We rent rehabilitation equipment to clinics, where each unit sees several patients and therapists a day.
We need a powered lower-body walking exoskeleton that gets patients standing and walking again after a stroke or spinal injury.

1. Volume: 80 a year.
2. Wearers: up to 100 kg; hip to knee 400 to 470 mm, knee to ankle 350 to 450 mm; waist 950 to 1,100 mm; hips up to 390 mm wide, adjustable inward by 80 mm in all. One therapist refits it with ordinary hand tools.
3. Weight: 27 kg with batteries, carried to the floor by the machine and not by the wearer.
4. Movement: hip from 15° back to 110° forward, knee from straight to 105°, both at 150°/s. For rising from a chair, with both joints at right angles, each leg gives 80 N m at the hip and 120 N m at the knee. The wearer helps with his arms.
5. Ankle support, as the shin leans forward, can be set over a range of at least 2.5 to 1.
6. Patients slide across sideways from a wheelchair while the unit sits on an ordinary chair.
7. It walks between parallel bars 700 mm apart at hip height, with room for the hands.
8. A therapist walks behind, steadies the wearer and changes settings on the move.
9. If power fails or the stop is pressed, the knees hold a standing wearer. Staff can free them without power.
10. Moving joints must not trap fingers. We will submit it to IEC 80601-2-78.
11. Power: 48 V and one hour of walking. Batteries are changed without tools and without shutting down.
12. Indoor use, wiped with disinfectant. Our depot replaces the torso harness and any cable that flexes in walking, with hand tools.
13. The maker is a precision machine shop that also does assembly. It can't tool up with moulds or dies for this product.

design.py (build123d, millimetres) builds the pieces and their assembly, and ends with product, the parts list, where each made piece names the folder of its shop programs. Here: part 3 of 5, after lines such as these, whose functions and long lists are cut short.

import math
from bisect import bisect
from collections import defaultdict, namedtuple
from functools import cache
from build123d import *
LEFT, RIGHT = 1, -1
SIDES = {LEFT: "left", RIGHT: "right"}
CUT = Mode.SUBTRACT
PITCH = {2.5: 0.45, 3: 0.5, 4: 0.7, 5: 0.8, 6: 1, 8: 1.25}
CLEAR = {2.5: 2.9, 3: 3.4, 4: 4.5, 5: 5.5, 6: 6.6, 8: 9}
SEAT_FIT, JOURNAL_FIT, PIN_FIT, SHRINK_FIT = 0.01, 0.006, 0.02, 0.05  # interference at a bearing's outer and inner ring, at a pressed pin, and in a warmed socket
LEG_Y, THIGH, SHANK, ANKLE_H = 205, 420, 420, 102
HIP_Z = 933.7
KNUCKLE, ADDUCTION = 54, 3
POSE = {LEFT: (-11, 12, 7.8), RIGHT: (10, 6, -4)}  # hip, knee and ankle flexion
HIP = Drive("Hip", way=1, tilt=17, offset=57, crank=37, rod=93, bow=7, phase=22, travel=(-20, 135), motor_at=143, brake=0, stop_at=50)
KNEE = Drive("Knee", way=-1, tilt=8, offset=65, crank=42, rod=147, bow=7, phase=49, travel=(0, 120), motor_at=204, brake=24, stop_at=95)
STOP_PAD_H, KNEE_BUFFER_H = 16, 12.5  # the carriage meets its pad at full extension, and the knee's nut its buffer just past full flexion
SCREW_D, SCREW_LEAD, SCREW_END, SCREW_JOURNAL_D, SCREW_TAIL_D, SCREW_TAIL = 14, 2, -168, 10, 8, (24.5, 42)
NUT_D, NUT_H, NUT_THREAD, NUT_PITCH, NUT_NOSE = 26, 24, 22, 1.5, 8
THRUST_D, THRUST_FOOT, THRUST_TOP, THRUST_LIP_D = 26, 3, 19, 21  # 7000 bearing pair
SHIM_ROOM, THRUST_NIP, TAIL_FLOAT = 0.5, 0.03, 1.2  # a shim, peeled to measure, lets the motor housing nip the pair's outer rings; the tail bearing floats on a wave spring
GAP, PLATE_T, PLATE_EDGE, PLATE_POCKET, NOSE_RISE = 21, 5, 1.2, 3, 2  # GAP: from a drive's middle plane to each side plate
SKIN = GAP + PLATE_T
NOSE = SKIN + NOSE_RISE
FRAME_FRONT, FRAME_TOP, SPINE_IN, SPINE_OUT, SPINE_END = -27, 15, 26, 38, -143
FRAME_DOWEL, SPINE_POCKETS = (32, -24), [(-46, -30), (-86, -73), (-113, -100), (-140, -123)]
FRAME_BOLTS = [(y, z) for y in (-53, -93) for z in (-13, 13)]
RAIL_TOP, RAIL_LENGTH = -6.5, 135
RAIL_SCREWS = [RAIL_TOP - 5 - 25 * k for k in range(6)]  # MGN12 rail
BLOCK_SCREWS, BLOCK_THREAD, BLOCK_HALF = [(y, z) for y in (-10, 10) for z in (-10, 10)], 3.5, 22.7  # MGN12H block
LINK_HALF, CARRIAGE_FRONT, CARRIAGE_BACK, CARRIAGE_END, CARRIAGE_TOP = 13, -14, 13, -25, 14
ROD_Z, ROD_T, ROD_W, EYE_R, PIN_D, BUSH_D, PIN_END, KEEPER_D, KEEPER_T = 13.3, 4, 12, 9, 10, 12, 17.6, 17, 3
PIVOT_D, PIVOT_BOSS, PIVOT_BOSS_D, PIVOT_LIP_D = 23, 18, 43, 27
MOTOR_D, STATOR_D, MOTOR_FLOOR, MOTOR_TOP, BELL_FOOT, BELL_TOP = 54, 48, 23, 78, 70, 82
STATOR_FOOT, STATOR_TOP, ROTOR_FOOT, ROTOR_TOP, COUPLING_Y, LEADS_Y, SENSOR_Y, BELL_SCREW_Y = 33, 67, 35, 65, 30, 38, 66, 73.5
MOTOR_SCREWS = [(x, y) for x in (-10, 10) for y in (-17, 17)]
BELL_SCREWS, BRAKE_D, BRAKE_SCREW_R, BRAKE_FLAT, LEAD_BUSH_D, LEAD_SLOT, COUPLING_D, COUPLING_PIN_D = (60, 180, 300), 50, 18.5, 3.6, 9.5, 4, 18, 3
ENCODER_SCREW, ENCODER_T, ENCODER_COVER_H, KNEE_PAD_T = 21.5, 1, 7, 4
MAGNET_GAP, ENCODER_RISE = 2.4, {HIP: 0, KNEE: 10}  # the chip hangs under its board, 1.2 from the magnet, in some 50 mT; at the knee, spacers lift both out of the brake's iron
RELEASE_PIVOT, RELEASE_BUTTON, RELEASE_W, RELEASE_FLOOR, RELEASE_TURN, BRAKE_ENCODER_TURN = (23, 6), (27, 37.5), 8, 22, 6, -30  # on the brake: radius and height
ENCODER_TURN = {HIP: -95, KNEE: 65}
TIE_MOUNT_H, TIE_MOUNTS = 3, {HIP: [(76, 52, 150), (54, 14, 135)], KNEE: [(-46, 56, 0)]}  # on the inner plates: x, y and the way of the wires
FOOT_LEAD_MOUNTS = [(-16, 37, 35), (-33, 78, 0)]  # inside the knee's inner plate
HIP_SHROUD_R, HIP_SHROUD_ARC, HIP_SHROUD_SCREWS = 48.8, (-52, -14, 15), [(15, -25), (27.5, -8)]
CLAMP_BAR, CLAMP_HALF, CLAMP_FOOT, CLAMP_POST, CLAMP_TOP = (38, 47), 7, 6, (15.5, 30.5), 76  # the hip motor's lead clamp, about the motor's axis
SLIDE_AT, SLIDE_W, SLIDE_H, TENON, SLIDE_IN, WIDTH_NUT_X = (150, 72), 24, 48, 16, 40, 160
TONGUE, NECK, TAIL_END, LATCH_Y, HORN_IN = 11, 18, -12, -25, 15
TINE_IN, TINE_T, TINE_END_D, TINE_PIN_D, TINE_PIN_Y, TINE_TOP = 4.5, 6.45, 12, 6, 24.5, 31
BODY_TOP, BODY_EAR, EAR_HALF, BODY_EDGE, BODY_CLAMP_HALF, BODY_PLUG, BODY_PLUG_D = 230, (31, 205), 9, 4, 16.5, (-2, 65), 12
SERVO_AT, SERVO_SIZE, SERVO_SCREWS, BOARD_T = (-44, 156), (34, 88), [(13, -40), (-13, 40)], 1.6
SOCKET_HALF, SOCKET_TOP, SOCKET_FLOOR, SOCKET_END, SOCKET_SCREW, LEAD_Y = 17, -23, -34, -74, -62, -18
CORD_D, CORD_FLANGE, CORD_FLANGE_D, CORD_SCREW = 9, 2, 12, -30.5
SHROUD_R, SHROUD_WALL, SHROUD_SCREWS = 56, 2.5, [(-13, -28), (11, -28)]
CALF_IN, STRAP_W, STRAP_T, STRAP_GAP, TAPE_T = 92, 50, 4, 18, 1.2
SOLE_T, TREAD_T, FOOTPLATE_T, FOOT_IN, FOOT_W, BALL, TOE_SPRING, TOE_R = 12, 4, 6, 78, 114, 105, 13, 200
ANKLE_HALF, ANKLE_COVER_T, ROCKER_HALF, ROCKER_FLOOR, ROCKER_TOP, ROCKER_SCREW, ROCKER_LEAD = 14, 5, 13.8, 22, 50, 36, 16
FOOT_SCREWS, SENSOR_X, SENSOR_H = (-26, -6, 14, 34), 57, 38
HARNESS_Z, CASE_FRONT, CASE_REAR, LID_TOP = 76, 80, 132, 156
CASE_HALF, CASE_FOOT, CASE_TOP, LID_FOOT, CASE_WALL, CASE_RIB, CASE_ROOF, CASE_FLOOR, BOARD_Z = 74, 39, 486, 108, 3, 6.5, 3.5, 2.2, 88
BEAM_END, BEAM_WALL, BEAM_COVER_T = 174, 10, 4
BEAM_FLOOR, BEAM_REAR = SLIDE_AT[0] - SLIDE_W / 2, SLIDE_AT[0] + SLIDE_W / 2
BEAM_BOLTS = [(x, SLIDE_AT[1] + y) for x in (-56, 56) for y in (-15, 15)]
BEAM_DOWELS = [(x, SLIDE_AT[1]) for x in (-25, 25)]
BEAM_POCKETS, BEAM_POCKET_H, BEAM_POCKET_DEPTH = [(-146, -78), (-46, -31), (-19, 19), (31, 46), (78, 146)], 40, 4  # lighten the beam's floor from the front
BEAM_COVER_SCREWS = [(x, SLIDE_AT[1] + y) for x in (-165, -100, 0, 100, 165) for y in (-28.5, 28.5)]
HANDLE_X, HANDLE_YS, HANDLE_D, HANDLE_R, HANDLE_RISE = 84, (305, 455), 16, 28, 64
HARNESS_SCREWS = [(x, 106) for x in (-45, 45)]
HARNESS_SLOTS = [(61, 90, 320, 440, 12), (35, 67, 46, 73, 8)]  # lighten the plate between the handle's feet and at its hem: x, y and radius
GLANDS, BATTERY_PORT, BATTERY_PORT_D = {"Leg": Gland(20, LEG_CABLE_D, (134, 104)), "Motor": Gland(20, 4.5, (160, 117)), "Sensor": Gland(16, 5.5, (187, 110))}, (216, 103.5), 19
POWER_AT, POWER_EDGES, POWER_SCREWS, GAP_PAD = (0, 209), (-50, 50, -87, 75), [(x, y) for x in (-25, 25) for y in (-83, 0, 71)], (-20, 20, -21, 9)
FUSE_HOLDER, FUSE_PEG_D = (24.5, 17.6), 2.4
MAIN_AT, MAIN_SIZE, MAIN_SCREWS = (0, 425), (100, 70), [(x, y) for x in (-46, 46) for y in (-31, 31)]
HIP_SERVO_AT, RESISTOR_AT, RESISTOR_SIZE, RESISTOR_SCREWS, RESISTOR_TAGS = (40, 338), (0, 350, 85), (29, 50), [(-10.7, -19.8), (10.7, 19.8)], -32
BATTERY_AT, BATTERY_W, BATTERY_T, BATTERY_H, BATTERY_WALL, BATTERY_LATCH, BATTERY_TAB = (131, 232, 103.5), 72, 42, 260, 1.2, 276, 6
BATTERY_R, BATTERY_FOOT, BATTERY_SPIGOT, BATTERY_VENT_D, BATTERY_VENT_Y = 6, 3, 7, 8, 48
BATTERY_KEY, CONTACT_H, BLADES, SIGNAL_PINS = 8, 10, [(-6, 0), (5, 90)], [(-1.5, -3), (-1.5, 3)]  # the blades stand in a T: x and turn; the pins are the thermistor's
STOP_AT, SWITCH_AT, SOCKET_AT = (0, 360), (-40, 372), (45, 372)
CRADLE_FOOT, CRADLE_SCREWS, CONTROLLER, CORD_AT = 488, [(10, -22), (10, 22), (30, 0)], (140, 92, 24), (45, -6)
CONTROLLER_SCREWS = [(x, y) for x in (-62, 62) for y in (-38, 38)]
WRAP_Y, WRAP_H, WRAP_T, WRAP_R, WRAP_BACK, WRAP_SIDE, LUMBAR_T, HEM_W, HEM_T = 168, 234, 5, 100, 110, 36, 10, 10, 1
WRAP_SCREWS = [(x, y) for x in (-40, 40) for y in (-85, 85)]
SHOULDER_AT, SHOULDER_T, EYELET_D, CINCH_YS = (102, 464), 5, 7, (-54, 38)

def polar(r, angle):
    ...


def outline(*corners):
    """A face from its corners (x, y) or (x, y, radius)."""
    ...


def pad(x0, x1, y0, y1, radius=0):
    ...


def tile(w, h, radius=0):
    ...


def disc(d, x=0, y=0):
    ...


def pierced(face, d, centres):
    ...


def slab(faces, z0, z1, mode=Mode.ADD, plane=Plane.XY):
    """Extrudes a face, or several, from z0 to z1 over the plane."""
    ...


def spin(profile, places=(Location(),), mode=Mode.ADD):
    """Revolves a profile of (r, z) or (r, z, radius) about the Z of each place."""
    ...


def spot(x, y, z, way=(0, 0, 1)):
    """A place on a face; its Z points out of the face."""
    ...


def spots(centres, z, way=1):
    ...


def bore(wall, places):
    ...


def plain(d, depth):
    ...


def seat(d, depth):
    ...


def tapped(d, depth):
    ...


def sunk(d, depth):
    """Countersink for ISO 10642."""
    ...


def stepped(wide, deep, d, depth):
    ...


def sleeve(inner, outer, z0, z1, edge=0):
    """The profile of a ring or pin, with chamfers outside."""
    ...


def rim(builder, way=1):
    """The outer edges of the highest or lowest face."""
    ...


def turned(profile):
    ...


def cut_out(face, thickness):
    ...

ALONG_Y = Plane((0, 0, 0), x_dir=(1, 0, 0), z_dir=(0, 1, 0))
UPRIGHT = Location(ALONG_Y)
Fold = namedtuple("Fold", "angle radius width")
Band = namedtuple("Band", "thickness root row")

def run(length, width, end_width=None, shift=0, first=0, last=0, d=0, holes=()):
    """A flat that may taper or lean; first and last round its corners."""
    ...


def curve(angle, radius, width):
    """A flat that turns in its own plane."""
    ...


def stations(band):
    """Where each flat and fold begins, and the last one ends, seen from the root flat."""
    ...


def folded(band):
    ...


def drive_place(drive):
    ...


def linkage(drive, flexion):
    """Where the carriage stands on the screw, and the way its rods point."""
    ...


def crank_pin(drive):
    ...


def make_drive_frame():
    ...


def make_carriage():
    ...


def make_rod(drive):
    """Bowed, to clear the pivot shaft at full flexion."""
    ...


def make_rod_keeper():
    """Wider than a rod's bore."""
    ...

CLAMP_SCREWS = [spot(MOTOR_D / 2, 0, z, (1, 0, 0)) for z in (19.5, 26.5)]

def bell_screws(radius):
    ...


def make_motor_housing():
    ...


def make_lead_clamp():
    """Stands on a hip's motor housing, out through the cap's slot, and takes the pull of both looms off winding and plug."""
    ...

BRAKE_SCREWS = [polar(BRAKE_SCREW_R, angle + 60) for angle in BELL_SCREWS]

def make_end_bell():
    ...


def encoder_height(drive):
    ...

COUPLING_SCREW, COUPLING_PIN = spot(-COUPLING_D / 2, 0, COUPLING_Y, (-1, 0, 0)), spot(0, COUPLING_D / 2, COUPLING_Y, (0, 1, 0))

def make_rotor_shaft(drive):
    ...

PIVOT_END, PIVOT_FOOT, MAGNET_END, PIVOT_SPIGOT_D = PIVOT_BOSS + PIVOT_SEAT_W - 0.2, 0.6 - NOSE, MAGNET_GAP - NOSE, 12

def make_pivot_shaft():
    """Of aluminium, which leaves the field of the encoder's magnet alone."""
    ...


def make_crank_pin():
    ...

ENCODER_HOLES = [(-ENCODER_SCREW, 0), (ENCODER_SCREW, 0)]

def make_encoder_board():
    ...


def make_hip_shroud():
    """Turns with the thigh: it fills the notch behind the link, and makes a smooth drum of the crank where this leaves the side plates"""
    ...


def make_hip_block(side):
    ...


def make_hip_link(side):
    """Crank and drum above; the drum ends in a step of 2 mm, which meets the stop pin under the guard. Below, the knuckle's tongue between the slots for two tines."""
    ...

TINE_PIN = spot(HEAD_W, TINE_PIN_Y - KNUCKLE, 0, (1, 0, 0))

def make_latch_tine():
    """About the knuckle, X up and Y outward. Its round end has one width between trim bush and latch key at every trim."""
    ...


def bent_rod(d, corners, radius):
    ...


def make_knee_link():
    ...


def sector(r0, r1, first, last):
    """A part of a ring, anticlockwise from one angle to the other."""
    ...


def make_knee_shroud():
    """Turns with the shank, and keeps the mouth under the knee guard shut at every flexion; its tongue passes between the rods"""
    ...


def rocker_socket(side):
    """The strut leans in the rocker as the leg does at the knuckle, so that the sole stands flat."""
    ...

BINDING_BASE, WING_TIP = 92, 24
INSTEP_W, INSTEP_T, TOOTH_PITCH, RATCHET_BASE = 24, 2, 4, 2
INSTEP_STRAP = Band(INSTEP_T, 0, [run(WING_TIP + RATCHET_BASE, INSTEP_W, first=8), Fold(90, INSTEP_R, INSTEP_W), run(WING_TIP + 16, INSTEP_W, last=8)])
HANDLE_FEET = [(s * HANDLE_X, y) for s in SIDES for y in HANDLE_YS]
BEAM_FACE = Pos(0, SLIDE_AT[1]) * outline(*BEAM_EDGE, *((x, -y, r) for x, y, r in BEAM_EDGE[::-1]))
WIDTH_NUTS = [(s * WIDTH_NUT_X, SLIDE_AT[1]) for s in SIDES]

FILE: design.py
@cache
def make_pelvic_beam():
    with BuildPart() as piece:
        slab(BEAM_FACE, CASE_REAR, BEAM_REAR)
        slab(Pos(0, SLIDE_AT[1]) * tile(3 * BEAM_END, SLIDE_H), BEAM_FLOOR, BEAM_REAR, CUT)
        slab([Pos(0, SLIDE_AT[1]) * pad(*ends, -BEAM_POCKET_H / 2, BEAM_POCKET_H / 2, 6.5) for ends in BEAM_POCKETS], CASE_REAR, CASE_REAR + BEAM_POCKET_DEPTH, CUT)
        bore([(6.92, 0.2)] + sunk(6, 6)[1:], spots(BEAM_BOLTS, BEAM_FLOOR - 0.2))
        bore(seat(5.03, 6), spots(BEAM_DOWELS, CASE_REAR, -1))
        bore(seat(20, 4), spots(WIDTH_NUTS, BEAM_FLOOR))
        bore(tapped(4, 10), spots(BEAM_COVER_SCREWS, BEAM_REAR))
    return piece.part


@cache
def make_beam_cover():
    return cut_out(pierced(pierced(BEAM_FACE, CLEAR[4], BEAM_COVER_SCREWS), 12, WIDTH_NUTS), BEAM_COVER_T)


HANDLE = [(0, HANDLE_YS[0], 0), (0, HANDLE_YS[0], HANDLE_RISE), (0, HANDLE_YS[1], HANDLE_RISE), (0, HANDLE_YS[1], 0)]
HANDLE_TAP, HANDLE_ENDS = 17, spots([(0, y) for y in HANDLE_YS], 0, -1)


@cache
def make_handle():
    with BuildPart() as piece:
        add(bent_rod(HANDLE_D, HANDLE, HANDLE_R))
        bore(tapped(6, HANDLE_TAP), HANDLE_ENDS)
    return piece.part


SHOULDER_HOLES, SHOULDER_R, WEBBING_W, WEBBING_T, WEBBING_ROOT = [(12, 0), (28, 0)], 70, 25, 2, 40
WEBBING_TURN = Fold(-180, 1.5, WEBBING_W)
SHOULDER_WEBBING = Band(WEBBING_T, 0, [run(WEBBING_ROOT, WEBBING_W, first=6, d=EYELET_D, holes=SHOULDER_HOLES), Fold(90, SHOULDER_R + SHOULDER_T, WEBBING_W), run(6, WEBBING_W), WEBBING_TURN, run(40, WEBBING_W, last=6)])
SHOULDER_PAD_AT = Pos(WEBBING_ROOT - 4, 0, WEBBING_T)


def shoulder_band(side):
    """From a free tongue under its webbing over the shoulder, down the chest, and back under the arm to the plate."""
    row = [run(4, 55, first=3), Fold(90, SHOULDER_R, 55), run(8, 55), Fold(90, 92, 55), run(62, 55), curve(-side * 20, 110, 55), Fold(82, 50, 55), run(50, 55, 30)]
    last = Fold(-82, 12, 30)
    rest = (stations(Band(SHOULDER_T, 0, row + [last]))[-1].position.Z + WEBBING_T - SHOULDER_T) / math.sin(math.radians(-last.angle))
    return Band(SHOULDER_T, 0, row + [run(rest, 30), last, run(28, 30, last=8, d=EYELET_D, holes=[(16, 0)])])


def shoulder_place(side):
    return Location(Plane((-side * SHOULDER_AT[0], SHOULDER_AT[1], HARNESS_Z), x_dir=(0, 1, 0), z_dir=(0, 0, -1)))


def shoulder_screws(side):
    places = [*(Pos(*p) for p in SHOULDER_HOLES), SHOULDER_PAD_AT * stations(shoulder_band(side))[-2] * Pos(16, 0)]
    return [tuple((shoulder_place(side) * p).position)[:2] for p in places]


@cache
def make_shoulder_strap(side):
    return folded(shoulder_band(side))


@cache
def make_shoulder_webbing():
    return folded(SHOULDER_WEBBING)


BATTERY_LATCHES = [(s * BATTERY_AT[0], BATTERY_AT[1] + BATTERY_LATCH) for s in SIDES]

DOCK_SCREWS = [(-26, -6), (28, -6)]
DOCK_HOLES = [(s * (BATTERY_AT[0] + x), BATTERY_AT[1] + y) for s in SIDES for x, y in DOCK_SCREWS]
HARNESS_TAPS = [(x, WRAP_Y + y) for x, y in WRAP_SCREWS] + [(y, CRADLE_FOOT + x) for x, y in CRADLE_SCREWS] + shoulder_screws(LEFT) + shoulder_screws(RIGHT) + BATTERY_LATCHES


@cache
def make_harness_plate():
    flank = [(CASE_HALF, CASE_FOOT, 8), (CASE_HALF, 205, 15), (168, 215, 12), (160, 470, 40), (146, 520, 10), (120, 520, 10), (106, 508, 15), (52, 508, 15), (38, 530, 10)]
    thickness = CASE_FRONT - HARNESS_Z
    with BuildPart() as piece:
        slab(outline(*flank, *((-x, y, r) for x, y, r in flank[::-1])), HARNESS_Z, CASE_FRONT)
        slab([pad(s * 97, s * 148, *ys, 15) for s in SIDES for ys in ((238, 278), (300, 468))] + [pad(-58, 58, 120, 240, 15), pad(-54, 54, 268, 466, 15), pad(-28, 28, 52, 108, 12)], HARNESS_Z, CASE_FRONT, CUT)
        slab([pad(s * x0, s * x1, *rest) for s in SIDES for x0, x1, *rest in HARNESS_SLOTS], HARNESS_Z, CASE_FRONT, CUT)
        bore(plain(CLEAR[6], thickness), spots(HANDLE_FEET + HARNESS_SCREWS, CASE_FRONT))
        bore(plain(3.2, thickness), spots(DOCK_HOLES, CASE_FRONT))
        bore(plain(4, thickness), spots(HARNESS_TAPS, CASE_FRONT))
    return piece.part


@cache
def make_back_pad():
    return cut_out(outline((-72, 290, 25), (72, 290, 25), (58, 505, 25), (-58, 505, 25)), 12)


@cache
def make_lumbar_pad():
    """The wrap's screws lie in its wells, 7 mm under its face."""
    return cut_out(pierced(tile(WRAP_BACK - 2, WRAP_H - 26, 14), 15, WRAP_SCREWS), LUMBAR_T)


WRAP_CORNER, WRAP_LAP = Fold(90, WRAP_R, WRAP_H), WRAP_T + TAPE_T
WRAP_ROOT = run(WRAP_BACK, WRAP_H, d=EYELET_D, holes=[(WRAP_BACK / 2 + x, y) for x, y in WRAP_SCREWS])
WRAP_ROOT = WRAP_ROOT._replace(face=pierced(WRAP_ROOT.face, 12, [(WRAP_BACK / 2 + x, y - WRAP_Y) for x, y in HARNESS_SCREWS]))
# Drawn on a waist of 920. Its inner end runs on under the flank: let out until the hook tape just holds in full, it closes on 1160
TORSO_WRAP = Band(WRAP_T, 8, [run(16, WRAP_H, first=14), Fold(20, WRAP_R - WRAP_LAP, WRAP_H), run(WRAP_SIDE, WRAP_H), Fold(90, WRAP_R - WRAP_LAP, WRAP_H), run(WRAP_BACK, WRAP_H), WRAP_CORNER, run(WRAP_SIDE, WRAP_H), WRAP_CORNER,
                              WRAP_ROOT, WRAP_CORNER, run(WRAP_SIDE + WRAP_LAP, WRAP_H), WRAP_CORNER, run(WRAP_BACK, WRAP_H, last=30)])
CINCH_W, CINCH_TURN, CINCH_GRIP = 38, 76, 30
CINCH_STRAP = Band(2, 2, [run(8, CINCH_W), Fold(14, 2 * WRAP_R, CINCH_W), run(WRAP_SIDE, CINCH_W), Fold(CINCH_TURN, WRAP_R + WRAP_T, CINCH_W), run(8, CINCH_W)])
WRAP_HEM = Band(HEM_T, 2, [run(4, HEM_W), Fold(80, WRAP_R + WRAP_T, HEM_W), run(WRAP_SIDE, HEM_W), Fold(90, WRAP_R + WRAP_T, HEM_W), run(WRAP_BACK - 30, HEM_W)])


@cache
def make_torso_wrap():
    return folded(TORSO_WRAP)


@cache
def make_cinch_strap():
    return folded(CINCH_STRAP)


@cache
def make_wrap_hem():
    return folded(WRAP_HEM)


@cache
def make_wrap_tape():
    return cut_out(tile(100, WRAP_H - 40), TAPE_T)


@cache
def make_cinch_tape():
    return cut_out(sector(WRAP_R + WRAP_T - TAPE_T, WRAP_R + WRAP_T, 90 - CINCH_TURN, 90 - CINCH_TURN + CINCH_GRIP), CINCH_W)


CHEST_STRAP_LENGTH = SHOULDER_AT[0] + 6


@cache
def make_chest_strap():
    return cut_out(pad(0, CHEST_STRAP_LENGTH, -10, 10, 2), 2)


BATTERY_VENTS = spots([(x, BATTERY_VENT_Y) for x in (-18, -6, 6, 18)], BATTERY_T / 2)


def battery_section(inset=0):
    return tile(BATTERY_W - 2 * inset, BATTERY_T - 2 * inset, BATTERY_R - inset)


def battery_screws(*flanks):
    return [spot(s * BATTERY_W / 2, BATTERY_H - 4, z, (s, 0, 0)) for s in flanks for z in (-10, 10)]


@cache
def make_battery_case():
    """A metal fire wall, closed toward the wearer; a failing cell blows out to the rear, below the handles."""
    with BuildPart() as piece:
        slab(battery_section(), BATTERY_FOOT, BATTERY_H, plane=ALONG_Y)
        slab(battery_section(BATTERY_WALL), BATTERY_FOOT, BATTERY_H, CUT, ALONG_Y)
        bore(plain(BATTERY_VENT_D, BATTERY_WALL), BATTERY_VENTS)
        bore(plain(2.4, BATTERY_WALL), battery_screws(*SIDES))
    return piece.part


@cache
def make_battery_foot():
    with BuildPart() as piece:
        slab(battery_section(), 0, BATTERY_FOOT, plane=ALONG_Y)
        chamfer(piece.edges().group_by(Axis.Y)[0], 1)
        slab(battery_section(BATTERY_WALL + 0.2).cut(battery_section(3)).face(), BATTERY_FOOT, BATTERY_FOOT + BATTERY_SPIGOT, plane=ALONG_Y)
        slab(tile(24.6, 12.6, 2), 0, BATTERY_FOOT, CUT, ALONG_Y)
        nose = [(-BATTERY_KEY / 2, BATTERY_FOOT), (-2, 0), (2, 0), (BATTERY_KEY / 2, BATTERY_FOOT)]
        slab(outline(*nose), BATTERY_T / 2 - 1, BATTERY_T / 2 + 2.5)
        slab(outline(*nose, (BATTERY_KEY / 2, 20, 2), (-BATTERY_KEY / 2, 20, 2)), BATTERY_T / 2 + 0.2, BATTERY_T / 2 + 2.5)  # key: turned round, the pack stops 13 mm short of the blades
    return piece.part


@cache
def make_battery_lid():
    """Its tab lies on the harness plate, under a thumb screw."""
    front, top = CASE_FRONT - BATTERY_AT[2], BATTERY_H + 4
    with BuildPart() as piece:
        slab(battery_section(), BATTERY_H, top, plane=ALONG_Y)
        fillet(piece.edges().group_by(Axis.Y)[-1], 2)
        slab(battery_section(BATTERY_WALL + 0.2), BATTERY_H - BATTERY_SPIGOT, BATTERY_H, plane=ALONG_Y)
        slab(outline((-18, BATTERY_H), (18, BATTERY_H), (10, BATTERY_LATCH + 10, 8), (-10, BATTERY_LATCH + 10, 8)), front, front + BATTERY_TAB)
        bore(plain(CLEAR[4], BATTERY_TAB), [spot(0, BATTERY_LATCH, front + BATTERY_TAB)])
        bore(plain(1.7, 11), battery_screws(*SIDES))
    return piece.part


@cache
def make_battery_grip():
    return cut_out(pad(8 - BATTERY_W / 2, BATTERY_W / 2 - 8, 135, BATTERY_H - 6, 4), 3)


@cache
def make_vent_membrane():
    return cut_out(tile(54, 18, 4), 0.3)


@cache
def make_battery_dock(side):
    """A cup for the battery's foot, with a slot for its key and a tunnel to the back frame."""
    half, reach, tunnel = BATTERY_AT[2] - CASE_FRONT, CASE_HALF + 0.2 - BATTERY_AT[0], BATTERY_PORT[0] - BATTERY_AT[1]
    wide = BATTERY_W / 2 + 2.6
    with BuildPart() as piece:
        slab(outline((reach, -27), (wide, -27, 14), (wide, 22), (-wide, 22), (-wide, -4, 3), (reach, -4)), -half, half)
        slab(tile(BATTERY_W + 0.6, BATTERY_T + 0.6, 6), 0, 22, CUT, ALONG_Y)
        slab(pad(-BATTERY_KEY / 2 - 0.4, BATTERY_KEY / 2 + 0.4, 0, 22), 0, half, CUT)
        slab(tile(24.4, 12.4, 2), -CONTACT_H, 0, CUT, ALONG_Y)
        slab(pad(tunnel - 8.5, tunnel + 8.5, -9, 9, 2), reach, 6, CUT, Plane.YZ)
        slab(pad(15, wide - 6, 4 - half, half - 4, 3), -20, 0, CUT, ALONG_Y)
        slab([disc(8, *p) for p in DOCK_SCREWS], -half, 12 - half)
        bore(plain(2.3, 12), spots(DOCK_SCREWS, -half, -1))
        if side == LEFT:
            mirror(about=Plane.YZ, mode=Mode.REPLACE)
    return piece.part


CRADLE_T, CRADLE_W, CRADLE_SHELF = 1.5, 76, 84
CRADLE = Band(CRADLE_T, 0, [run(46, CRADLE_W, first=6, d=CLEAR[4], holes=CRADLE_SCREWS), Fold(52, 4, CRADLE_W), run(56, CRADLE_W), Fold(78, 4, CRADLE_W), run(CRADLE_SHELF, CRADLE_W),
                            Fold(-90, 3, CRADLE_W), run(12, CRADLE_W, last=5)])


@cache
def make_cradle():
    return folded(CRADLE)


CONTROLLER_SPLIT, CONTROLLER_MAGNETS, SCREEN, KEYS = 13, [(-18, 0), (18, 0)], (100, 56), [(x, -31) for x in (-30, 0, 30)]


@cache
def make_controller_back():
    w, h, _ = CONTROLLER
    with BuildPart() as piece:
        slab(tile(w, h, 12), 0, CONTROLLER_SPLIT)
        fillet(rim(piece, -1), 5)
        slab(tile(w - 6, h - 6, 9), 3, CONTROLLER_SPLIT, CUT)
        slab([disc(10, *p) for p in CONTROLLER_SCREWS], 3, CONTROLLER_SPLIT)
        slab([disc(17, *p) for p in CONTROLLER_MAGNETS], 3, 9)
        bore(plain(12.1, 3), spots(CONTROLLER_MAGNETS, 0, -1))
        bore(stepped(6, 7, 3.2, CONTROLLER_SPLIT), spots(CONTROLLER_SCREWS, 0, -1))
        bore(plain(9, 3), spots([CORD_AT], 0, -1))
    return piece.part


@cache
def make_controller_front():
    w, h, top = CONTROLLER
    with BuildPart() as piece:
        slab(tile(w, h, 12), CONTROLLER_SPLIT, top)
        fillet(rim(piece), 4)
        slab(tile(w - 6, h - 6, 9), CONTROLLER_SPLIT, top - 2.5, CUT)
        slab([disc(10, *p) for p in CONTROLLER_SCREWS], CONTROLLER_SPLIT, top - 2.5)
        slab([Pos(0, 8) * tile(*SCREEN, 2)] + [Pos(*p) * tile(18.6, 9.6, 4) for p in KEYS], CONTROLLER_SPLIT, top, CUT)
        bore(plain(2.3, 8.5), spots(CONTROLLER_SCREWS, CONTROLLER_SPLIT, -1))
    return piece.part


@cache
def make_power_board():
    x, y = FUSE_HOLDER
    return cut_out(pierced(pierced(pad(*POWER_EDGES, 2), 3.2, POWER_SCREWS), FUSE_PEG_D, [(-x, y), (x, y)]), BOARD_T)


@cache
def make_gap_pad():
    """Takes the 5 W that the power board's transistors lose at 20 A into the frame, with 1.6 K/W."""
    return cut_out(pad(*GAP_PAD), BOARD_Z - CASE_FRONT - CASE_FLOOR)


@cache
def make_main_board():
    return cut_out(pierced(tile(*MAIN_SIZE, 2), 3.2, MAIN_SCREWS), BOARD_T)


# ---------------------------------------------------------------- bought parts

def hexagon(across):
    return outline(*(polar(across / math.sqrt(3), 60 * k) for k in range(6)))


@cache
def make_screw(kind, d, length):
    r = d / 2
    tip = [(0, -length), (0.8 * r, -length), (r, 0.2 * r - length)]
    cap = {3: 2.75, 4: 3.5, 5: 4.25, 6: 5}.get(d)
    profile, top, key = {
        "Cap": lambda: (tip + [(r, 0), (cap, 0), (cap, 0.9 * d), (cap - 0.1 * d, d)], d, 0.8 * d),
        "Button": lambda: (tip + [(r, 0), (0.95 * d, 0), (0.95 * d, 0.1 * d), (0.75 * d, 0.36 * d), (0.4 * d, 0.55 * d)], 0.55 * d, 0.62 * d),
        "Flange": lambda: (tip + [(r, 0), (1.18 * d, 0), (1.18 * d, 0.18 * d), (0.85 * d, 0.2 * d), (0.4 * d, 0.55 * d)], 0.55 * d, 0.6 * d),
        "Sunk": lambda: (tip + [(r, -0.62 * d), (1.12 * d, 0)], 0, 0.62 * d),
        "Set": lambda: (tip + [(r, 0)], 0, r),
        "Soft set": lambda: (tip + [(r, 0)], 0, r),
        "Dog": lambda: ([(0, -length), (2, -length), (2, 3 - length), (2.5, 3 - length), (r, 3.5 - length), (r, 0)], 0, r),
        "Tapping": lambda: ([(0, -length), (0.3, -length), (r, 0.8 * d - length), (r, 0), (0.95 * d, 0), (0.95 * d, 0.48 * d), (0.62 * d, 0.83 * d)], 0.83 * d, 0.6 * d),
        "Thumb": lambda: (tip + [(r, 0), (4, 0), (4, 6), (8, 6), (8, 9), (7.5, 9.5)], 9.5, 0),
    }[kind]()
    with BuildPart() as piece:
        spin(profile + [(0, top)])
        if key:
            slab(hexagon(key), top - 0.4 * d, top, CUT)
    return piece.part


@cache
def make_ring(inner, outer, height, edge=0):
    return turned(sleeve(inner, outer, 0, height, edge))


@cache
def make_tail_ring(seat_d):
    r, play = seat_d / 2, 0.03 * (seat_d > 12)
    return turned([(r, 0), (r, 5), (5.3 + play, 5), (5.3 + play, 3.3 - play), (4.7 + play, 3.3 - play), (4.7 + play, 1.7 + play), (5.3 + play, 1.7 + play), (5.3 + play, 0)])


@cache
def make_nut(d, across, height):
    return cut_out(pierced(hexagon(across), d, [(0, 0)]), height)


@cache
def make_locknut():
    """Its collar bears on the inner ring alone."""
    with BuildPart() as piece:
        slab(hexagon(16), 0.5, 5)
        slab(disc(15), 0, 0.5)
        bore(plain(SCREW_JOURNAL_D, 5), [spot(0, 0, 5)])
    return piece.part


@cache
def make_rivet(grip):
    head = [(2, 0), (3.5, 0), (2.6, 2.4, 3.6), (0, 2.4)]
    return turned([(r, -grip - z, *rest) for r, z, *rest in head[::-1]] + head)


@cache
def make_ball_screw():
    with BuildPart() as piece:
        journal, tail, (start, end) = (SCREW_JOURNAL_D + JOURNAL_FIT) / 2, SCREW_TAIL_D / 2 - 0.01, SCREW_TAIL
        spin([(0, SCREW_END), (SCREW_D / 2 - 1, SCREW_END), (SCREW_D / 2, SCREW_END + 1), (SCREW_D / 2, THRUST_FOOT), (journal, THRUST_FOOT), (journal, start), (tail, start), (tail, end - 0.5), (tail - 0.5, end), (0, end)])
        bore(tapped(5, 8), [spot(0, 0, SCREW_END, (0, 0, -1))])
        slab(pad(-5, -3.5, -4, 4), start + 1.5, end, CUT)
        bore(plain(COUPLING_PIN_D, COUPLING_D), [COUPLING_PIN])
    return piece.part


@cache
def make_ball_nut():
    return turned([(SCREW_D / 2 + 0.05, -NUT_H), (NUT_D / 2 - 0.5, -NUT_H), (NUT_D / 2, 0.5 - NUT_H), (NUT_D / 2, 0), (NUT_THREAD / 2, 0), (NUT_THREAD / 2, NUT_NOSE), (SCREW_D / 2 + 0.05, NUT_NOSE)])


@cache
def make_guide_rail():
    with BuildPart() as piece:
        slab(pad(SPINE_IN - 8, SPINE_IN, RAIL_TOP - RAIL_LENGTH, RAIL_TOP), -6, 6)
        bore(stepped(6, 4.5, 3.5, 8), [spot(SPINE_IN - 8, y, 0, (-1, 0, 0)) for y in RAIL_SCREWS])
        slab([pad(SPINE_IN - 6.5, SPINE_IN - 4.5, s * 5, s * 7) for s in SIDES], RAIL_TOP - RAIL_LENGTH, RAIL_TOP, CUT, ALONG_Y)
    return piece.part


@cache
def make_guide_block():
    with BuildPart() as piece:
        slab(pad(CARRIAGE_BACK, SPINE_IN - 3, -BLOCK_HALF, BLOCK_HALF), -13.5, 13.5)
        slab(pad(SPINE_IN - 8.05, SPINE_IN, -BLOCK_HALF, BLOCK_HALF), -6.05, 6.05, CUT)
        slab([pad(SPINE_IN - 6.45, SPINE_IN - 4.55, s * 5.05, s * 7) for s in SIDES], -BLOCK_HALF, BLOCK_HALF, plane=ALONG_Y)
        bore(plain(3, BLOCK_THREAD), [spot(CARRIAGE_BACK, y, z, (-1, 0, 0)) for y, z in BLOCK_SCREWS])
    return piece.part


@cache
def make_stator():
    """Twelve wound teeth."""
    with BuildPart() as piece:
        spin(sleeve(28, STATOR_D - 0.04, STATOR_FOOT, STATOR_TOP))
        slab([Rot(0, 0, 30 * k + 15) * pad(13, 21, -0.8, 0.8) for k in range(12)], STATOR_FOOT, STATOR_TOP, CUT)
    return piece.part


BRAKE_ENCODER_HOLES = [polar(s * ENCODER_SCREW, BRAKE_ENCODER_TURN) for s in SIDES]


@cache
def make_brake():
    """Its release lever goes in a groove on either flank."""
    r, z = RELEASE_PIVOT
    with BuildPart() as piece:
        spin([(14.2, 0), (BRAKE_D / 2, 0), (BRAKE_D / 2, KNEE.brake), (5, KNEE.brake), (5, 9), (14.2, 9)])
        bore(stepped(6, 5, CLEAR[3], KNEE.brake), spots(BRAKE_SCREWS, KNEE.brake))
        bore(plain(3, 7), spots(BRAKE_ENCODER_HOLES, KNEE.brake))
        for s in SIDES:
            slab([pad(s * RELEASE_FLOOR, s * BRAKE_D, 0, KNEE.brake), disc(7, s * r, z)], -RELEASE_W / 2 - 0.1, RELEASE_W / 2 + 0.1, CUT, Plane.YZ)
            slab(disc(2.5, s * r, z), -RELEASE_W / 2 - 0.5, RELEASE_W / 2 + 0.5, plane=Plane.YZ)
    return piece.part


@cache
def make_brake_lever():
    """20 N on its button lift the armature without power; the brake's springs put it back."""
    (r, z), (face, top) = RELEASE_PIVOT, RELEASE_BUTTON
    back = RELEASE_FLOOR + (KNEE.brake - z) * math.tan(math.radians(RELEASE_TURN))
    with BuildPart() as piece:
        slab([disc(6, r, z), outline((back, z), (r + 3, z), (face, top - 8), (face, top + 4, 1), (back, top + 4, 1))], -RELEASE_W / 2, RELEASE_W / 2, plane=Plane.YZ)
        bore(plain(2.56, RELEASE_W), [spot(RELEASE_W / 2, r, z, (1, 0, 0))])
        bore(plain(3, 6), [spot(0, face, top, (0, 1, 0))])
    return piece.part


@cache
def make_release_button():
    return turned([(0, -4), (1.2, -4), (1.5, -3.7), (1.5, 0), *sleeve(0, 12, 0, 2.5, 0.4)[1:]])


@cache
def make_brake_disc():
    with BuildPart() as piece:
        slab(disc(28), 0.3, 8.7)
        slab(disc(8.04).cut(pad(-5, -BRAKE_FLAT - 0.02, -4, 4)).face(), 0, 9, CUT)
    return piece.part


@cache
def make_foot_sensor(side):
    """A film with a force sensor under heel and ball; its socket stands in the ankle housing's floor."""
    with BuildPart() as piece:
        slab([disc(40, -45, 0), disc(40, 82, 0), pad(-45, 82, -6, 6), pad(-SENSOR_X - 6, -SENSOR_X + 6, 0, side * (FOOT_IN + 6))], -0.3, 0)
        slab(Pos(-SENSOR_X, side * FOOT_IN) * tile(8, 5), 0, SENSOR_H)
    return piece.part


@cache
def make_shank_cord():
    """A coiled lead that stretches with the shank, with a moulded boot at its foot."""
    length, boot = SHANK + SOCKET_FLOOR - CORD_FLANGE - ROCKER_LEAD, CORD_D / 2 - 0.1
    return turned([(0, -3.5), (boot - 1, -3.5), (boot, -2.5), (boot, 6), (1.5, 10), (1.5, 14), (5, 18), (5, length - 18), (1.5, length - 14), (1.5, length), (0, length)])


@cache
def make_cord_head():
    """It passes through the shank tube; its socket faces the knee link's cross hole."""
    neck, top = CORD_D / 2 - 0.1, LEAD_Y + 2 - SOCKET_FLOOR
    return turned([(0, -CORD_FLANGE), (CORD_FLANGE_D / 2, -CORD_FLANGE), (CORD_FLANGE_D / 2, 0), (neck, 0), (neck, top - 1), (neck - 1, top), (0, top)])


@cache
def make_body_plug():
    return turned([(0, -5), (BODY_PLUG_D / 2 - 0.5, -5), (BODY_PLUG_D / 2 + 0.15, -4), (BODY_PLUG_D / 2 + 0.15, 0), (7, 0), (7, 1.6, 1.2), (0, 1.6)])


@cache
def make_eyelet():
    return turned([(2.15, 0), (EYELET_D / 2, 0), (EYELET_D / 2, WRAP_T), (7, WRAP_T), (7, WRAP_T + 1), (2.15, WRAP_T + 1)])


@cache
def make_braking_resistor():
    """A finned aluminium case on two feet."""
    w, h = RESISTOR_SIZE
    with BuildPart() as piece:
        slab(pierced(tile(w, h, 2), 3.2, RESISTOR_SCREWS), 0, 2.5)
        slab(tile(15, h), 0, 15)
        slab([Pos(x, 0) * tile(1.6, h) for x in (-4, 0, 4)], 13.5, 15, CUT)
        slab([pad(s * 3, s * 5, RESISTOR_TAGS, -h / 2) for s in SIDES], 7.6, 8.4)
    return piece.part


@cache
def make_tie_mount():
    with BuildPart() as piece:
        slab(tile(9.5, 9.5, 1), 0, TIE_MOUNT_H)
        slab(tile(10, 3), 0.8, TIE_MOUNT_H - 1, CUT)
    return piece.part


@cache
def make_gland(thread, cable):
    with BuildPart() as piece:
        spin([(cable / 2, -8), (thread / 2, -8), (thread / 2, 6), (thread / 2 + 2, 6), (thread / 2 + 2, 17), (cable / 2 + 2, 22), (cable / 2, 22)])
        slab(pierced(hexagon(thread + 4), thread - 1, [(0, 0)]), 0, 4)
    return piece.part


@cache
def make_cell_pack():
    """Twenty-six 18650 cells over their protection board and blade socket."""
    with BuildPart() as piece:
        slab([disc(18.4, 23 + 18.3 * k, z) for k in range(13) for z in (-9.15, 9.15)], -32.5, 32.5, plane=Plane.YZ)
        slab(pad(-33, 33, BATTERY_FOOT + 10, BATTERY_H - BATTERY_SPIGOT), -4, 4)
        slab(battery_section(3.2), BATTERY_FOOT, BATTERY_FOOT + 10, plane=ALONG_Y)
        for y in (BATTERY_FOOT + 9, BATTERY_H - BATTERY_SPIGOT - 1):  # the cell holder's end plates
            slab(battery_section(BATTERY_WALL + 0.2), y, y + 1, plane=ALONG_Y)
        slab(tile(24, 12, 2), 0, BATTERY_FOOT, plane=ALONG_Y)
        slab([disc(1.5, *p) for p in SIGNAL_PINS], 0, 7, CUT, ALONG_Y)
        slab([Pos(x, 0) * Rot(0, 0, turn) * tile(1.2, 7) for x, turn in BLADES], 0, 10, CUT, ALONG_Y)
    return piece.part


@cache
def make_dock_contact():
    with BuildPart() as piece:
        slab(tile(24, 12, 2), -CONTACT_H, 0, plane=ALONG_Y)
        slab([Pos(x, 0) * Rot(0, 0, turn) * tile(1.2, 6.4) for x, turn in BLADES], 0, 9, plane=ALONG_Y)
        slab([disc(1.5, *p) for p in SIGNAL_PINS], 0, 6, plane=ALONG_Y)
        slab(tile(8, 11), -CONTACT_H - 11, -CONTACT_H, plane=ALONG_Y)  # solder tags
    return piece.part


@cache
def make_stop_button():
    return turned([(0, -24), (7, -24), (7, -12), (8, -12), (8, 0), (11, 0), (11, 5), (7, 6), (7, 11), (15, 11), (15, 20, 5), (0, 20)])


@cache
def make_power_switch():
    return turned([(0, -20), (7, -20), (7, -12), (8, -12), (8, 0), (9.5, 0), (9, 2), (6, 2), (6, 3), (0, 3)])


@cache
def make_cord_socket():
    return turned([(0, -16), (5, -16), (5, -10), (6, -10), (6, 0), (8, 0), (8, 2), (4, 2), (4, -8), (0, -8)])


def controller_place():
    shelf = cradle_place() * stations(CRADLE)[4]
    return shelf * Pos(CRADLE_SHELF + 3 - CONTROLLER[1] / 2, 0, 0) * Rot(180, 0, 0) * Rot(0, 0, 90)


def cradle_place():
    return Location(Plane((0, CRADLE_FOOT, CASE_FRONT), x_dir=(0, 1, 0), z_dir=(0, 0, 1)))


@cache
def make_coiled_cord():
    """From the controller down to a plug in the lid."""
    top, (x, y) = controller_place() * Pos(*CORD_AT), SOCKET_AT
    hang, pitch, turns = LID_TOP + 42, 5, 16
    bend = (top * Pos(0, 0, -22)).position
    with BuildPart() as piece:
        add(bent_rod(4.6, [tuple(top.position), tuple(bend), (x, bend.Y - 44, hang), (x, y, hang), (x, y, LID_TOP + 10)], 12))
        coil = [p for k in range(turns) for p in ((6.5, k * pitch), (9, k * pitch + 1.5), (9, k * pitch + 3.5))]
        spin([(0, 0), *coil, (6.5, turns * pitch), (0, turns * pitch)], [spot(x, y + 16, hang, (0, 1, 0))])
        spin([(0, -8), (4, -8), (4, 2), (6, 2), (6, 20), (4, 27), (0, 27)], [spot(x, y, LID_TOP)])
        spin([(0, -9), (3.5, -9), (6, 0), (4.5, 0), (4.5, 9), (0, 9)], [top])
    return piece.part


@cache
def make_touchscreen():
    top = CONTROLLER[2]
    with BuildPart() as piece:
        slab(tile(110, 80, 3), 9, top - 2.5)
        slab(Pos(0, 8) * tile(SCREEN[0] - 0.6, SCREEN[1] - 0.6, 2), top - 2.5, top - 0.5)
        slab([Pos(*p) * tile(18, 9, 4) for p in KEYS], top - 2.5, top + 1)
    return piece.part


@cache
def make_buckle(length, width):
    with BuildPart() as piece:
        slab(tile(length, width, 4), 0, 7)
        chamfer(rim(piece), 1.5)
        slab([Pos(s * (length / 2 - 5), 0) * tile(3, width - 7, 1) for s in SIDES], 2, 7, CUT)
    return piece.part


@cache
def make_instep_strap():
    """The ratchet's toothed strap."""
    teeth = [outline((x, 0), (x, 1), (x + TOOTH_PITCH - 1, 0)) for x in range(1, WING_TIP + 8, TOOTH_PITCH)]
    with BuildPart() as piece:
        add(folded(INSTEP_STRAP))
        slab(teeth, -8, 8, plane=Plane(stations(INSTEP_STRAP)[2] * UPRIGHT))
    return piece.part


@cache
def make_ratchet_buckle():
    """About the strap that runs through it: a base, two cheeks, and a lever whose pawl stands behind a tooth."""
    half, pawl = INSTEP_W / 2 + 0.3, 1 + 3 * TOOTH_PITCH
    with BuildPart() as piece:
        slab(outline((3, -INSTEP_T - RATCHET_BASE), (25, -INSTEP_T - RATCHET_BASE), (25, 7, 4), (3, 7, 4)), -half - 2.5, half + 2.5, plane=ALONG_Y)
        slab(pad(0, 30, -INSTEP_T, 10), -half, half, CUT, ALONG_Y)
        slab(outline((-9, 5, 1), (pawl - 4, 2), (pawl - 0.8, 0.1), (pawl, 0.1), (pawl, 2), (23, 2, 1), (23, 6, 2), (-9, 8.5, 1)), -half, half, plane=ALONG_Y)
    return piece.part


@cache
def make_ladder_lock():
    """The webbing runs under its middle bar, round it, and back under its lifting bar."""
    half, bar = WEBBING_W / 2 + 0.5, WEBBING_T + 2 * WEBBING_TURN.radius
    with BuildPart() as piece:
        slab(pad(-13, 21, -half - 3, half + 3, 3), 0, bar + 2 * WEBBING_T)
        slab(pad(-14, 22, -half, half), 0, bar + 2 * WEBBING_T, CUT)
        slab([pad(-13, -8, -bar - 2 * WEBBING_T, -bar - WEBBING_T), pad(0, 6, -bar, -WEBBING_T), pad(13, 21, -3, 0)], -half, half, plane=ALONG_Y)
    return piece.part


@cache
def make_d_ring():
    with BuildPart() as piece:
        slab(outline((0, -24, 3), (26, -24, 20), (26, 24, 20), (0, 24, 3)), 0, 4)
        slab(outline((4, -20, 1), (22, -20, 16), (22, 20, 16), (4, 20, 1)), 0, 4, CUT)
    return piece.part


# ---------------------------------------------------------------- where everything goes, in the order of assembly

PLACES, SHAPES, BODIES = defaultdict(list), {}, defaultdict(list, back=[])
JOINS, JOINTS, STOPS, LOOPS, COUPLES, FOLLOWERS, SPRINGS, DRIVES, GROUPS, MARKS = [], [], [], [], [], [], [], [], [], {}
STANDARDS = {"Cap": "ISO4762 M", "Button": "ISO7380 M", "Sunk": "ISO10642 M", "Set": "ISO4026 M", "Tapping": "TAPPING ",
             "Flange": "flanged button screw ISO 7380-2 M", "Dog": "dog-point set screw ISO 4028 M", "Soft set": "nylon-tipped set screw M", "Thumb": "knurled thumb screw DIN 464 M"}
SCREWS = {}
BACK = Location(Plane((0, 0, HIP_Z), x_dir=(0, 1, 0), z_dir=(1, 0, 0)))
Leg = namedtuple("Leg", "hip link head thigh shank rocker foot")


def point(place, x=0, y=0, z=0):
    return list((place * Pos(x, y, z)).position)


def heading(place, x=0, y=0, z=0):
    return list((place * Pos(x, y, z)).position - place.position)


def leg(side):
    hip_angle, knee_angle, ankle_angle = POSE[side]
    hip = Pos(0, -side * LEG_Y, HIP_Z) * Rot(90, 0, 0)
    link = hip * Rot(0, 0, -hip_angle)
    head = link * Pos(0, -KNUCKLE) * Rot(side * ADDUCTION, 0, 0)
    thigh = head * Pos(0, KNUCKLE - THIGH)
    shank = thigh * Rot(0, 0, knee_angle)
    rocker = shank * Pos(0, -SHANK) * rocker_socket(side).inverse()
    return Leg(hip, link, head, thigh, shank, rocker, rocker * Rot(0, 0, -ankle_angle))


class Bench:
    """A row of assembly steps: the whole robot's, or those of a group that is built aside."""

    def __init__(self, body, name=None):
        self.body, self.name, self.steps = body, name, []

    def copy(self, name, shape, place, body=None):
        SHAPES[name] = shape
        PLACES[name].append(place)
        BODIES[body or self.body].append(f"{name}-{len(PLACES[name])}")
        return f"{name}-{len(PLACES[name])}"

    def step(self, copies, way, travel, **words):
        self.steps.append({"put": copies, **(words or ({"from": way, "travel": travel} if self.steps else {}))})

    def put(self, name, shape, *places, way=None, travel=60, body=None, join=None, **words):
        """Fits copies along their own Z, unless a way is given; join is (other copy, kind)."""
        copies = [self.copy(name, shape, p, body) for p in places]
        self.step(copies, way or heading(places[0], z=1), travel, **words)
        JOINS.extend([c, *join] for c in copies if join)
        return copies[0] if len(copies) == 1 else copies

    def screws(self, kind, d, length, frame, places=(Location(),), body=None):
        name = f"{kind} screw {'' if kind == 'Tapping' else 'M'}{d}x{length}"
        SCREWS[name] = {"bought": f"{STANDARDS[kind]}{d}x{length}", "finish": "stainless steel" if kind in ("Thumb", "Cap") else "blackened steel"}
        if " screw " in STANDARDS[kind]:
            SCREWS[name] |= {"material": "steel", "threads": [thread(True, d, (0, 0, 0), (0, 0, 3 * (kind == "Dog") - length))]}
        return self.put(name, make_screw(kind, d, length), *(frame * p for p in places), travel=length + 25, body=body)

    def bearing(self, name, size, place, turning, way, housing):
        inner, split, outer, width = size
        rings = [self.copy(f"{name} outer ring", make_ring(split + 0.1, outer, width, 0.3), place), self.copy(f"{name} inner ring", make_ring(inner, split, width), place, turning)]
        self.step(rings, way, 40)
        JOINS.append([rings[0], housing, "press"])
        return rings[1]

    def rivets(self, name, grip, frame, centres, *layers):
        """Two rivets at least, set over each of the layers."""
        copies = self.put(name, make_rivet(grip), *(frame * Pos(*p) for p in centres), travel=20)
        JOINS.extend([rivet, layer, "stake"] for rivet in copies for layer in layers)

    def take(self, group, way, travel=80):
        GROUPS.append({"group": group.name, "steps": group.steps})
        self.step([f"@{group.name}"], way, travel)


def thread(male, d, start, end, pitch=None):
    return {"male": male, "d": d, "pitch": pitch or PITCH[d], "from": list(start), "to": list(end)}


def joint(name, kind, on, moves, place, axis, travel=None, **words):
    JOINTS.append({"name": name, "type": kind, "on": on, "moves": moves, "at": point(place), "axis": heading(place, *axis), **({"range": list(travel)} if travel else {}), **words})


def stop(name, ends, *between):
    STOPS.extend({"joint": name, "at": end, "between": list(between)} for end in ends)


def seated(side):
    """A leg is swung out, and set to the wearer, while the robot sits on a chair."""
    return {f"{SIDES[side]} {name}": 90 - drawn for name, drawn in zip(("hip", "knee"), POSE[side])}


def motor_place(drive, side, limb):
    """The motor's leads leave along X: inward at the hip, to the rear at the knee."""
    return limb * drive_place(drive) * UPRIGHT * Rot(0, 0, 90 * side if drive is HIP else 180)


def release_place(side, thigh):
    """On the brake, with Y toward the leg's outer side."""
    return motor_place(KNEE, side, thigh) * Pos(0, 0, BELL_TOP) * Rot(0, 0, 90 * (1 + side))


def encoder_place(drive, side, limb):
    return limb * Rot(0, 0, ENCODER_TURN[drive] + 90 * (1 + side)) * spot(0, 0, -side * NOSE, (0, 0, -side))


def tie_places(drive, side, limb):
    return [limb * Pos(x, y) * Rot(0, 0, turn) * spot(0, 0, -side * SKIN, (0, 0, -side)) for x, y, turn in TIE_MOUNTS[drive]]


def foot_lead_mounts(side, thigh):
    return [thigh * Pos(x, y) * Rot(0, 0, turn) * spot(0, 0, -side * GAP, (0, 0, side)) for x, y, turn in FOOT_LEAD_MOUNTS]

def fit_actuator(bench, drive, side, limb, flexion):
    """Frame, guide, ball screw and motor."""
    tag, here, motor = f"{SIDES[side]} {drive.name.lower()}", limb * drive_place(drive), motor_place(drive, side, limb)
    spindle, carried = f"{tag} spindle", f"{tag} carriage"
    up, down, front = heading(here, y=1), heading(here, y=-1), heading(here, x=-1)
    slider = here * Pos(0, linkage(drive, flexion)[0])
    frame = bench.put("Drive frame", make_drive_frame(), here)
    bench.put("Frame dowel", make_ring(0, 6, 50, 0.6), here * Pos(*FRAME_DOWEL, -25), join=(frame, "press"))
    if drive is HIP:
        MARKS[tag, "block"] = bench.put(f"{SIDES[side].title()} hip block", make_hip_block(side), limb, way=heading(here, x=1))
        bench.screws("Cap", 5, 16, here, [spot(SPINE_IN + 5, y, z, (-1, 0, 0)) for y, z in FRAME_BOLTS])
    bench.put("Guide rail", make_guide_rail(), here, way=front)
    bench.screws("Cap", 3, 10, here, [spot(SPINE_IN - 3.5, y, 0, (-1, 0, 0)) for y in RAIL_SCREWS])
    bench.put("Guide block", make_guide_block(), slider, way=down, travel=150, body=carried)
    bench.put("Stop pad", make_ring(15, 26, STOP_PAD_H), motor * Pos(0, 0, -STOP_PAD_H), way=front, join=(frame, "glue"))
    thrust = bench.bearing("Thrust bearing", (SCREW_JOURNAL_D, 16, THRUST_D, THRUST_TOP - THRUST_FOOT), motor * Pos(0, 0, THRUST_FOOT), spindle, up, frame)

    screw = Bench(carried, f"{tag} ball screw")
    shaft = screw.copy("Ball screw", make_ball_screw(), motor, spindle)
    nut = screw.copy("Ball nut", make_ball_nut(), slider * UPRIGHT * Pos(0, 0, CARRIAGE_END))
    screw.step([shaft, nut], up, 0)
    screw.put("Carriage", make_carriage(), slider, way=up, travel=170)
    if drive is KNEE:
        buffer = screw.put("Knee buffer", make_ring(SCREW_D, 20, KNEE_BUFFER_H), motor * Pos(0, 0, SCREW_END), way=down, body=spindle)
        screw.put("Buffer washer", make_ring(5.3, 20, 1.2), motor * spot(0, 0, SCREW_END, (0, 0, -1)), body=spindle, join=(buffer, "glue"))
        screw.screws("Button", 5, 8, motor, [spot(0, 0, SCREW_END - 1.2, (0, 0, -1))], spindle)
    bench.take(screw, down, 210)
    JOINS.append([thrust, shaft, "press"])
    bench.screws("Cap", 3, 30, slider, [spot(CARRIAGE_FRONT, y, z, (-1, 0, 0)) for y, z in BLOCK_SCREWS], carried)
    bench.put("Locknut", make_locknut(), motor * Pos(0, 0, THRUST_TOP), body=spindle)
    bench.put("Thrust shim", make_ring(THRUST_LIP_D, THRUST_D - 0.2, SHIM_ROOM + THRUST_NIP), motor * Pos(0, 0, THRUST_TOP))

    housing = bench.put("Motor housing", make_motor_housing(), motor)
    bench.screws("Cap", 4, 25, here, [spot(x, 0, z, (0, -1, 0)) for x, z in MOTOR_SCREWS])
    stator = bench.put("Stator", make_stator(), motor, join=(housing, "glue"))
    bench.put("Lead bush", make_ring(8, LEAD_BUSH_D - 0.1, 2.8), motor * spot(STATOR_D / 2 + 0.1, 0, LEADS_Y, (1, 0, 0)), travel=20, join=(housing, "glue"))
    turning = Bench(spindle, f"{tag} rotor")
    quill = turning.put(f"{drive.name} rotor shaft", make_rotor_shaft(drive), motor)
    rotor = turning.put("Rotor", make_ring(14, 27, ROTOR_TOP - ROTOR_FOOT, 0.5), motor * Pos(0, 0, ROTOR_FOOT), travel=80, join=(quill, "glue"))
    turning.put("Encoder magnet", make_ring(0, 6, 2.5, 0.2), motor * Pos(0, 0, encoder_height(drive) - MAGNET_GAP - 2.5), join=(quill, "glue"))
    tail = motor * Pos(0, 0, BELL_FOOT)
    rings = [turning.copy("Tail bearing outer ring", make_tail_ring(16), tail, bench.body), turning.copy("Tail bearing inner ring", make_tail_ring(8), tail)]
    turning.step(rings, up, 50)
    JOINS.append([rings[1], quill, "press"])
    bench.take(turning, up)
    bench.put("Coupling pin", make_ring(0, COUPLING_PIN_D + PIN_FIT, COUPLING_D, 0.4), motor * COUPLING_PIN * Pos(0, 0, -COUPLING_D), body=spindle, join=(quill, "press"))  # it carries the torque; the set screw takes up the play
    bench.screws("Set", 4, 5, motor * COUPLING_SCREW * Pos(0, 0, -0.5), body=spindle)
    bench.put("Tail spring", make_ring(12.4, 15.8, TAIL_FLOAT), tail * Pos(0, 0, 5))
    bench.put("End bell", make_end_bell(), motor)
    for place in bell_screws(MOTOR_D / 2):
        bench.screws("Sunk", 3, 8, motor * place)
    top = motor * Pos(0, 0, encoder_height(drive)) * Rot(0, 0, BRAKE_ENCODER_TURN if drive.brake else -90)
    if drive.brake:
        release, flank = f"{tag} release", release_place(side, limb)
        brake, lever = bench.copy("Brake", make_brake(), motor * Pos(0, 0, BELL_TOP)), bench.copy("Brake lever", make_brake_lever(), flank, release)
        bench.step([brake, lever, bench.copy("Brake disc", make_brake_disc(), motor * Pos(0, 0, BELL_TOP), spindle)], up, 40)
        bench.screws("Cap", 3, 25, motor, spots(BRAKE_SCREWS, BELL_TOP + drive.brake - 5))
        bench.put("Encoder spacer", make_ring(3.2, 6, ENCODER_RISE[drive]), *(top * p for p in spots(ENCODER_HOLES, -ENCODER_RISE[drive])))
        joint(release, "hinge", bench.body, release, flank * Pos(0, *RELEASE_PIVOT), (1, 0, 0), (0, RELEASE_TURN), holds_by=[brake, lever])
        MARKS[tag, "brake"] = brake
    else:
        MARKS[tag, "clamp"] = bench.put("Lead clamp", make_lead_clamp(), motor, way=heading(motor, x=1))
        bench.screws("Cap", 3, 10, motor, [p * Pos(0, 0, CLAMP_FOOT) for p in CLAMP_SCREWS])
    MARKS[tag, "motor encoder"] = bench.put("Encoder board", make_encoder_board(), top)
    bench.screws("Button", 3, 6 + ENCODER_RISE[drive], top, spots(ENCODER_HOLES, ENCODER_T))

    low, now, high = (linkage(drive, angle)[0] for angle in (drive.travel[1], flexion, drive.travel[0]))
    joint(f"{tag} nut", "slide", bench.body, carried, slider, (0, 1, 0), (round(low - now, 2), round(high - now, 2)))
    joint(f"{tag} rods", "hinge", carried, f"{tag} rods", slider, (0, 0, 1))
    joint(f"{tag} rotor", "hinge", bench.body, spindle, motor, (0, 0, 1))
    COUPLES.append({"follows": f"{tag} rotor", "drive": f"{tag} nut", "ratio": -360 / SCREW_LEAD, "between": [shaft, nut], "unit": True})
    # The motor gives 0.55 N m and 4000 rpm; its peak is limited to 1.05 N m at the hip and 1.3 at the knee. At 90 degrees, rising from a chair, the hip gears it 100 to 1 and the knee 120 to 1, at 90%.
    # The hip has these torques from 5 to 90 degrees and the knee from 40 to 90, at up to a sixth less speed between; the peaks fall to 57 N m at -20 degrees of the hip and 70 at a straight knee
    DRIVES.append({"joint": tag, "by": [stator, rotor], **({"rated": 49, "peak": 95, "speed": 240} if drive is HIP else {"rated": 58, "peak": 135, "speed": 200, "brake": True})})
    MARKS[tag, "stator"], MARKS[tag, "housing"], MARKS[tag, "frame"] = stator, housing, frame


def fit_joint(bench, drive, side, limb, link, flexion, moved):
    """Crank, rods and the inner side plate."""
    tag, here = f"{SIDES[side]} {drive.name.lower()}", limb * drive_place(drive)
    out, inward = heading(limb, z=side), heading(limb, z=-side)
    height, aim = linkage(drive, flexion)
    slider, shaft_place = here * Pos(0, height), link * spot(0, 0, 0, (0, 0, side))
    crank = Bench(moved, f"{tag} crank")
    hub = crank.put(*((f"{tag.capitalize()} link", make_hip_link(side)) if drive is HIP else ("Knee link", make_knee_link())), link)
    shaft = crank.put("Pivot shaft", make_pivot_shaft(), shaft_place, way=heading(link, z=1), join=(hub, "press"))
    crank.put("Encoder magnet", make_ring(0, 6, 2.5, 0.2), shaft_place * Pos(0, 0, MAGNET_END), way=inward, join=(shaft, "glue"))
    crank.put("Crank pin", make_crank_pin(), link * Pos(*crank_pin(drive)), join=(hub, "press"))
    if drive is KNEE:
        crank.put("Knee shroud", make_knee_shroud(), link, way=heading(link, x=-1))
        for flank in SIDES:
            crank.screws("Sunk", 3, 8, link, spots(SHROUD_SCREWS, flank * (GAP - 0.6), flank))
    else:  # a mandrel in the knuckle's bore lines the tines up while their pin is pressed in
        flat = link * Location(Plane((0, -KNUCKLE, 0), x_dir=(0, 1, 0), z_dir=(side, 0, 0)))
        tines = MARKS[tag, "tines"] = crank.put("Latch tine", make_latch_tine(), *(flat * Pos(0, 0, (s * (TINE_IN + TONGUE) - TINE_T) / 2) for s in SIDES), way=heading(link, y=-1))
        pin = crank.put("Tine pin", make_ring(0, TINE_PIN_D, 40, 0.6), link * TINE_PIN * Pos(0, 0, -41), join=(hub, "press"))
        JOINS.extend([tine, pin, "press"] for tine in tines)
        crank.put("Hip shroud", make_hip_shroud(), link, way=heading(link, x=1))
        for flank in SIDES:
            crank.screws("Sunk", 3, 10, link, spots(HIP_SHROUD_SCREWS, flank * (PIVOT_BOSS - 0.6), flank))

    def keep(place, body):
        bench.put("Rod keeper", make_rod_keeper(), place, travel=20, body=body)
        bench.screws("Sunk", 5, 10, place * Pos(0, 0, KEEPER_T), body=body)

    for flank, way in ((-side, inward), (side, out)):
        z = flank * drive.way
        place = slider * Rot(0, 0, aim) * Pos(0, 0, z * (ROD_Z + ROD_T / 2) - ROD_T / 2)
        rods = Bench(f"{tag} rods", f"{tag} {'outer' if flank == side else 'inner'} rod")
        rod = rods.put(f"{drive.name} rod", make_rod(drive), place)
        rods.put("Rod bush", make_ring(PIN_D + 0.03, BUSH_D + 0.03, ROD_T, 0.3), place, place * Pos(drive.rod, 0), join=(rod, "press"))
        bench.take(rods, way, 30)
        keep(slider * spot(0, 0, z * PIN_END, (0, 0, z)), f"{tag} carriage")
        if flank != side:
            bench.take(crank, out)
        keep(link * spot(*crank_pin(drive), flank * PIN_END, (0, 0, flank)), moved)
    MARKS[tag, "shaft"], MARKS[tag, "link"] = shaft, hub
    if drive is KNEE:
        fit_shank_tube(bench, side, link, hub)
    fit_plate(bench, drive, side, limb, moved, outer=False)
    sensor = encoder_place(drive, side, limb)
    MARKS[tag, "joint encoder"] = bench.put("Encoder board", make_encoder_board(), sensor)
    MARKS[tag, "ties"] = [bench.put("Tie mount", make_tie_mount(), place, join=(MARKS[tag, "inner"], "glue")) for place in tie_places(drive, side, limb)]
    joint(tag, "hinge", bench.body, moved, limb, (0, 0, -drive.way), (drive.travel[0] - flexion, drive.travel[1] - flexion))
    LOOPS.append({"between": [f"{tag} rods", moved], "at": point(link, *crank_pin(drive)), "axis": heading(link, z=1)})
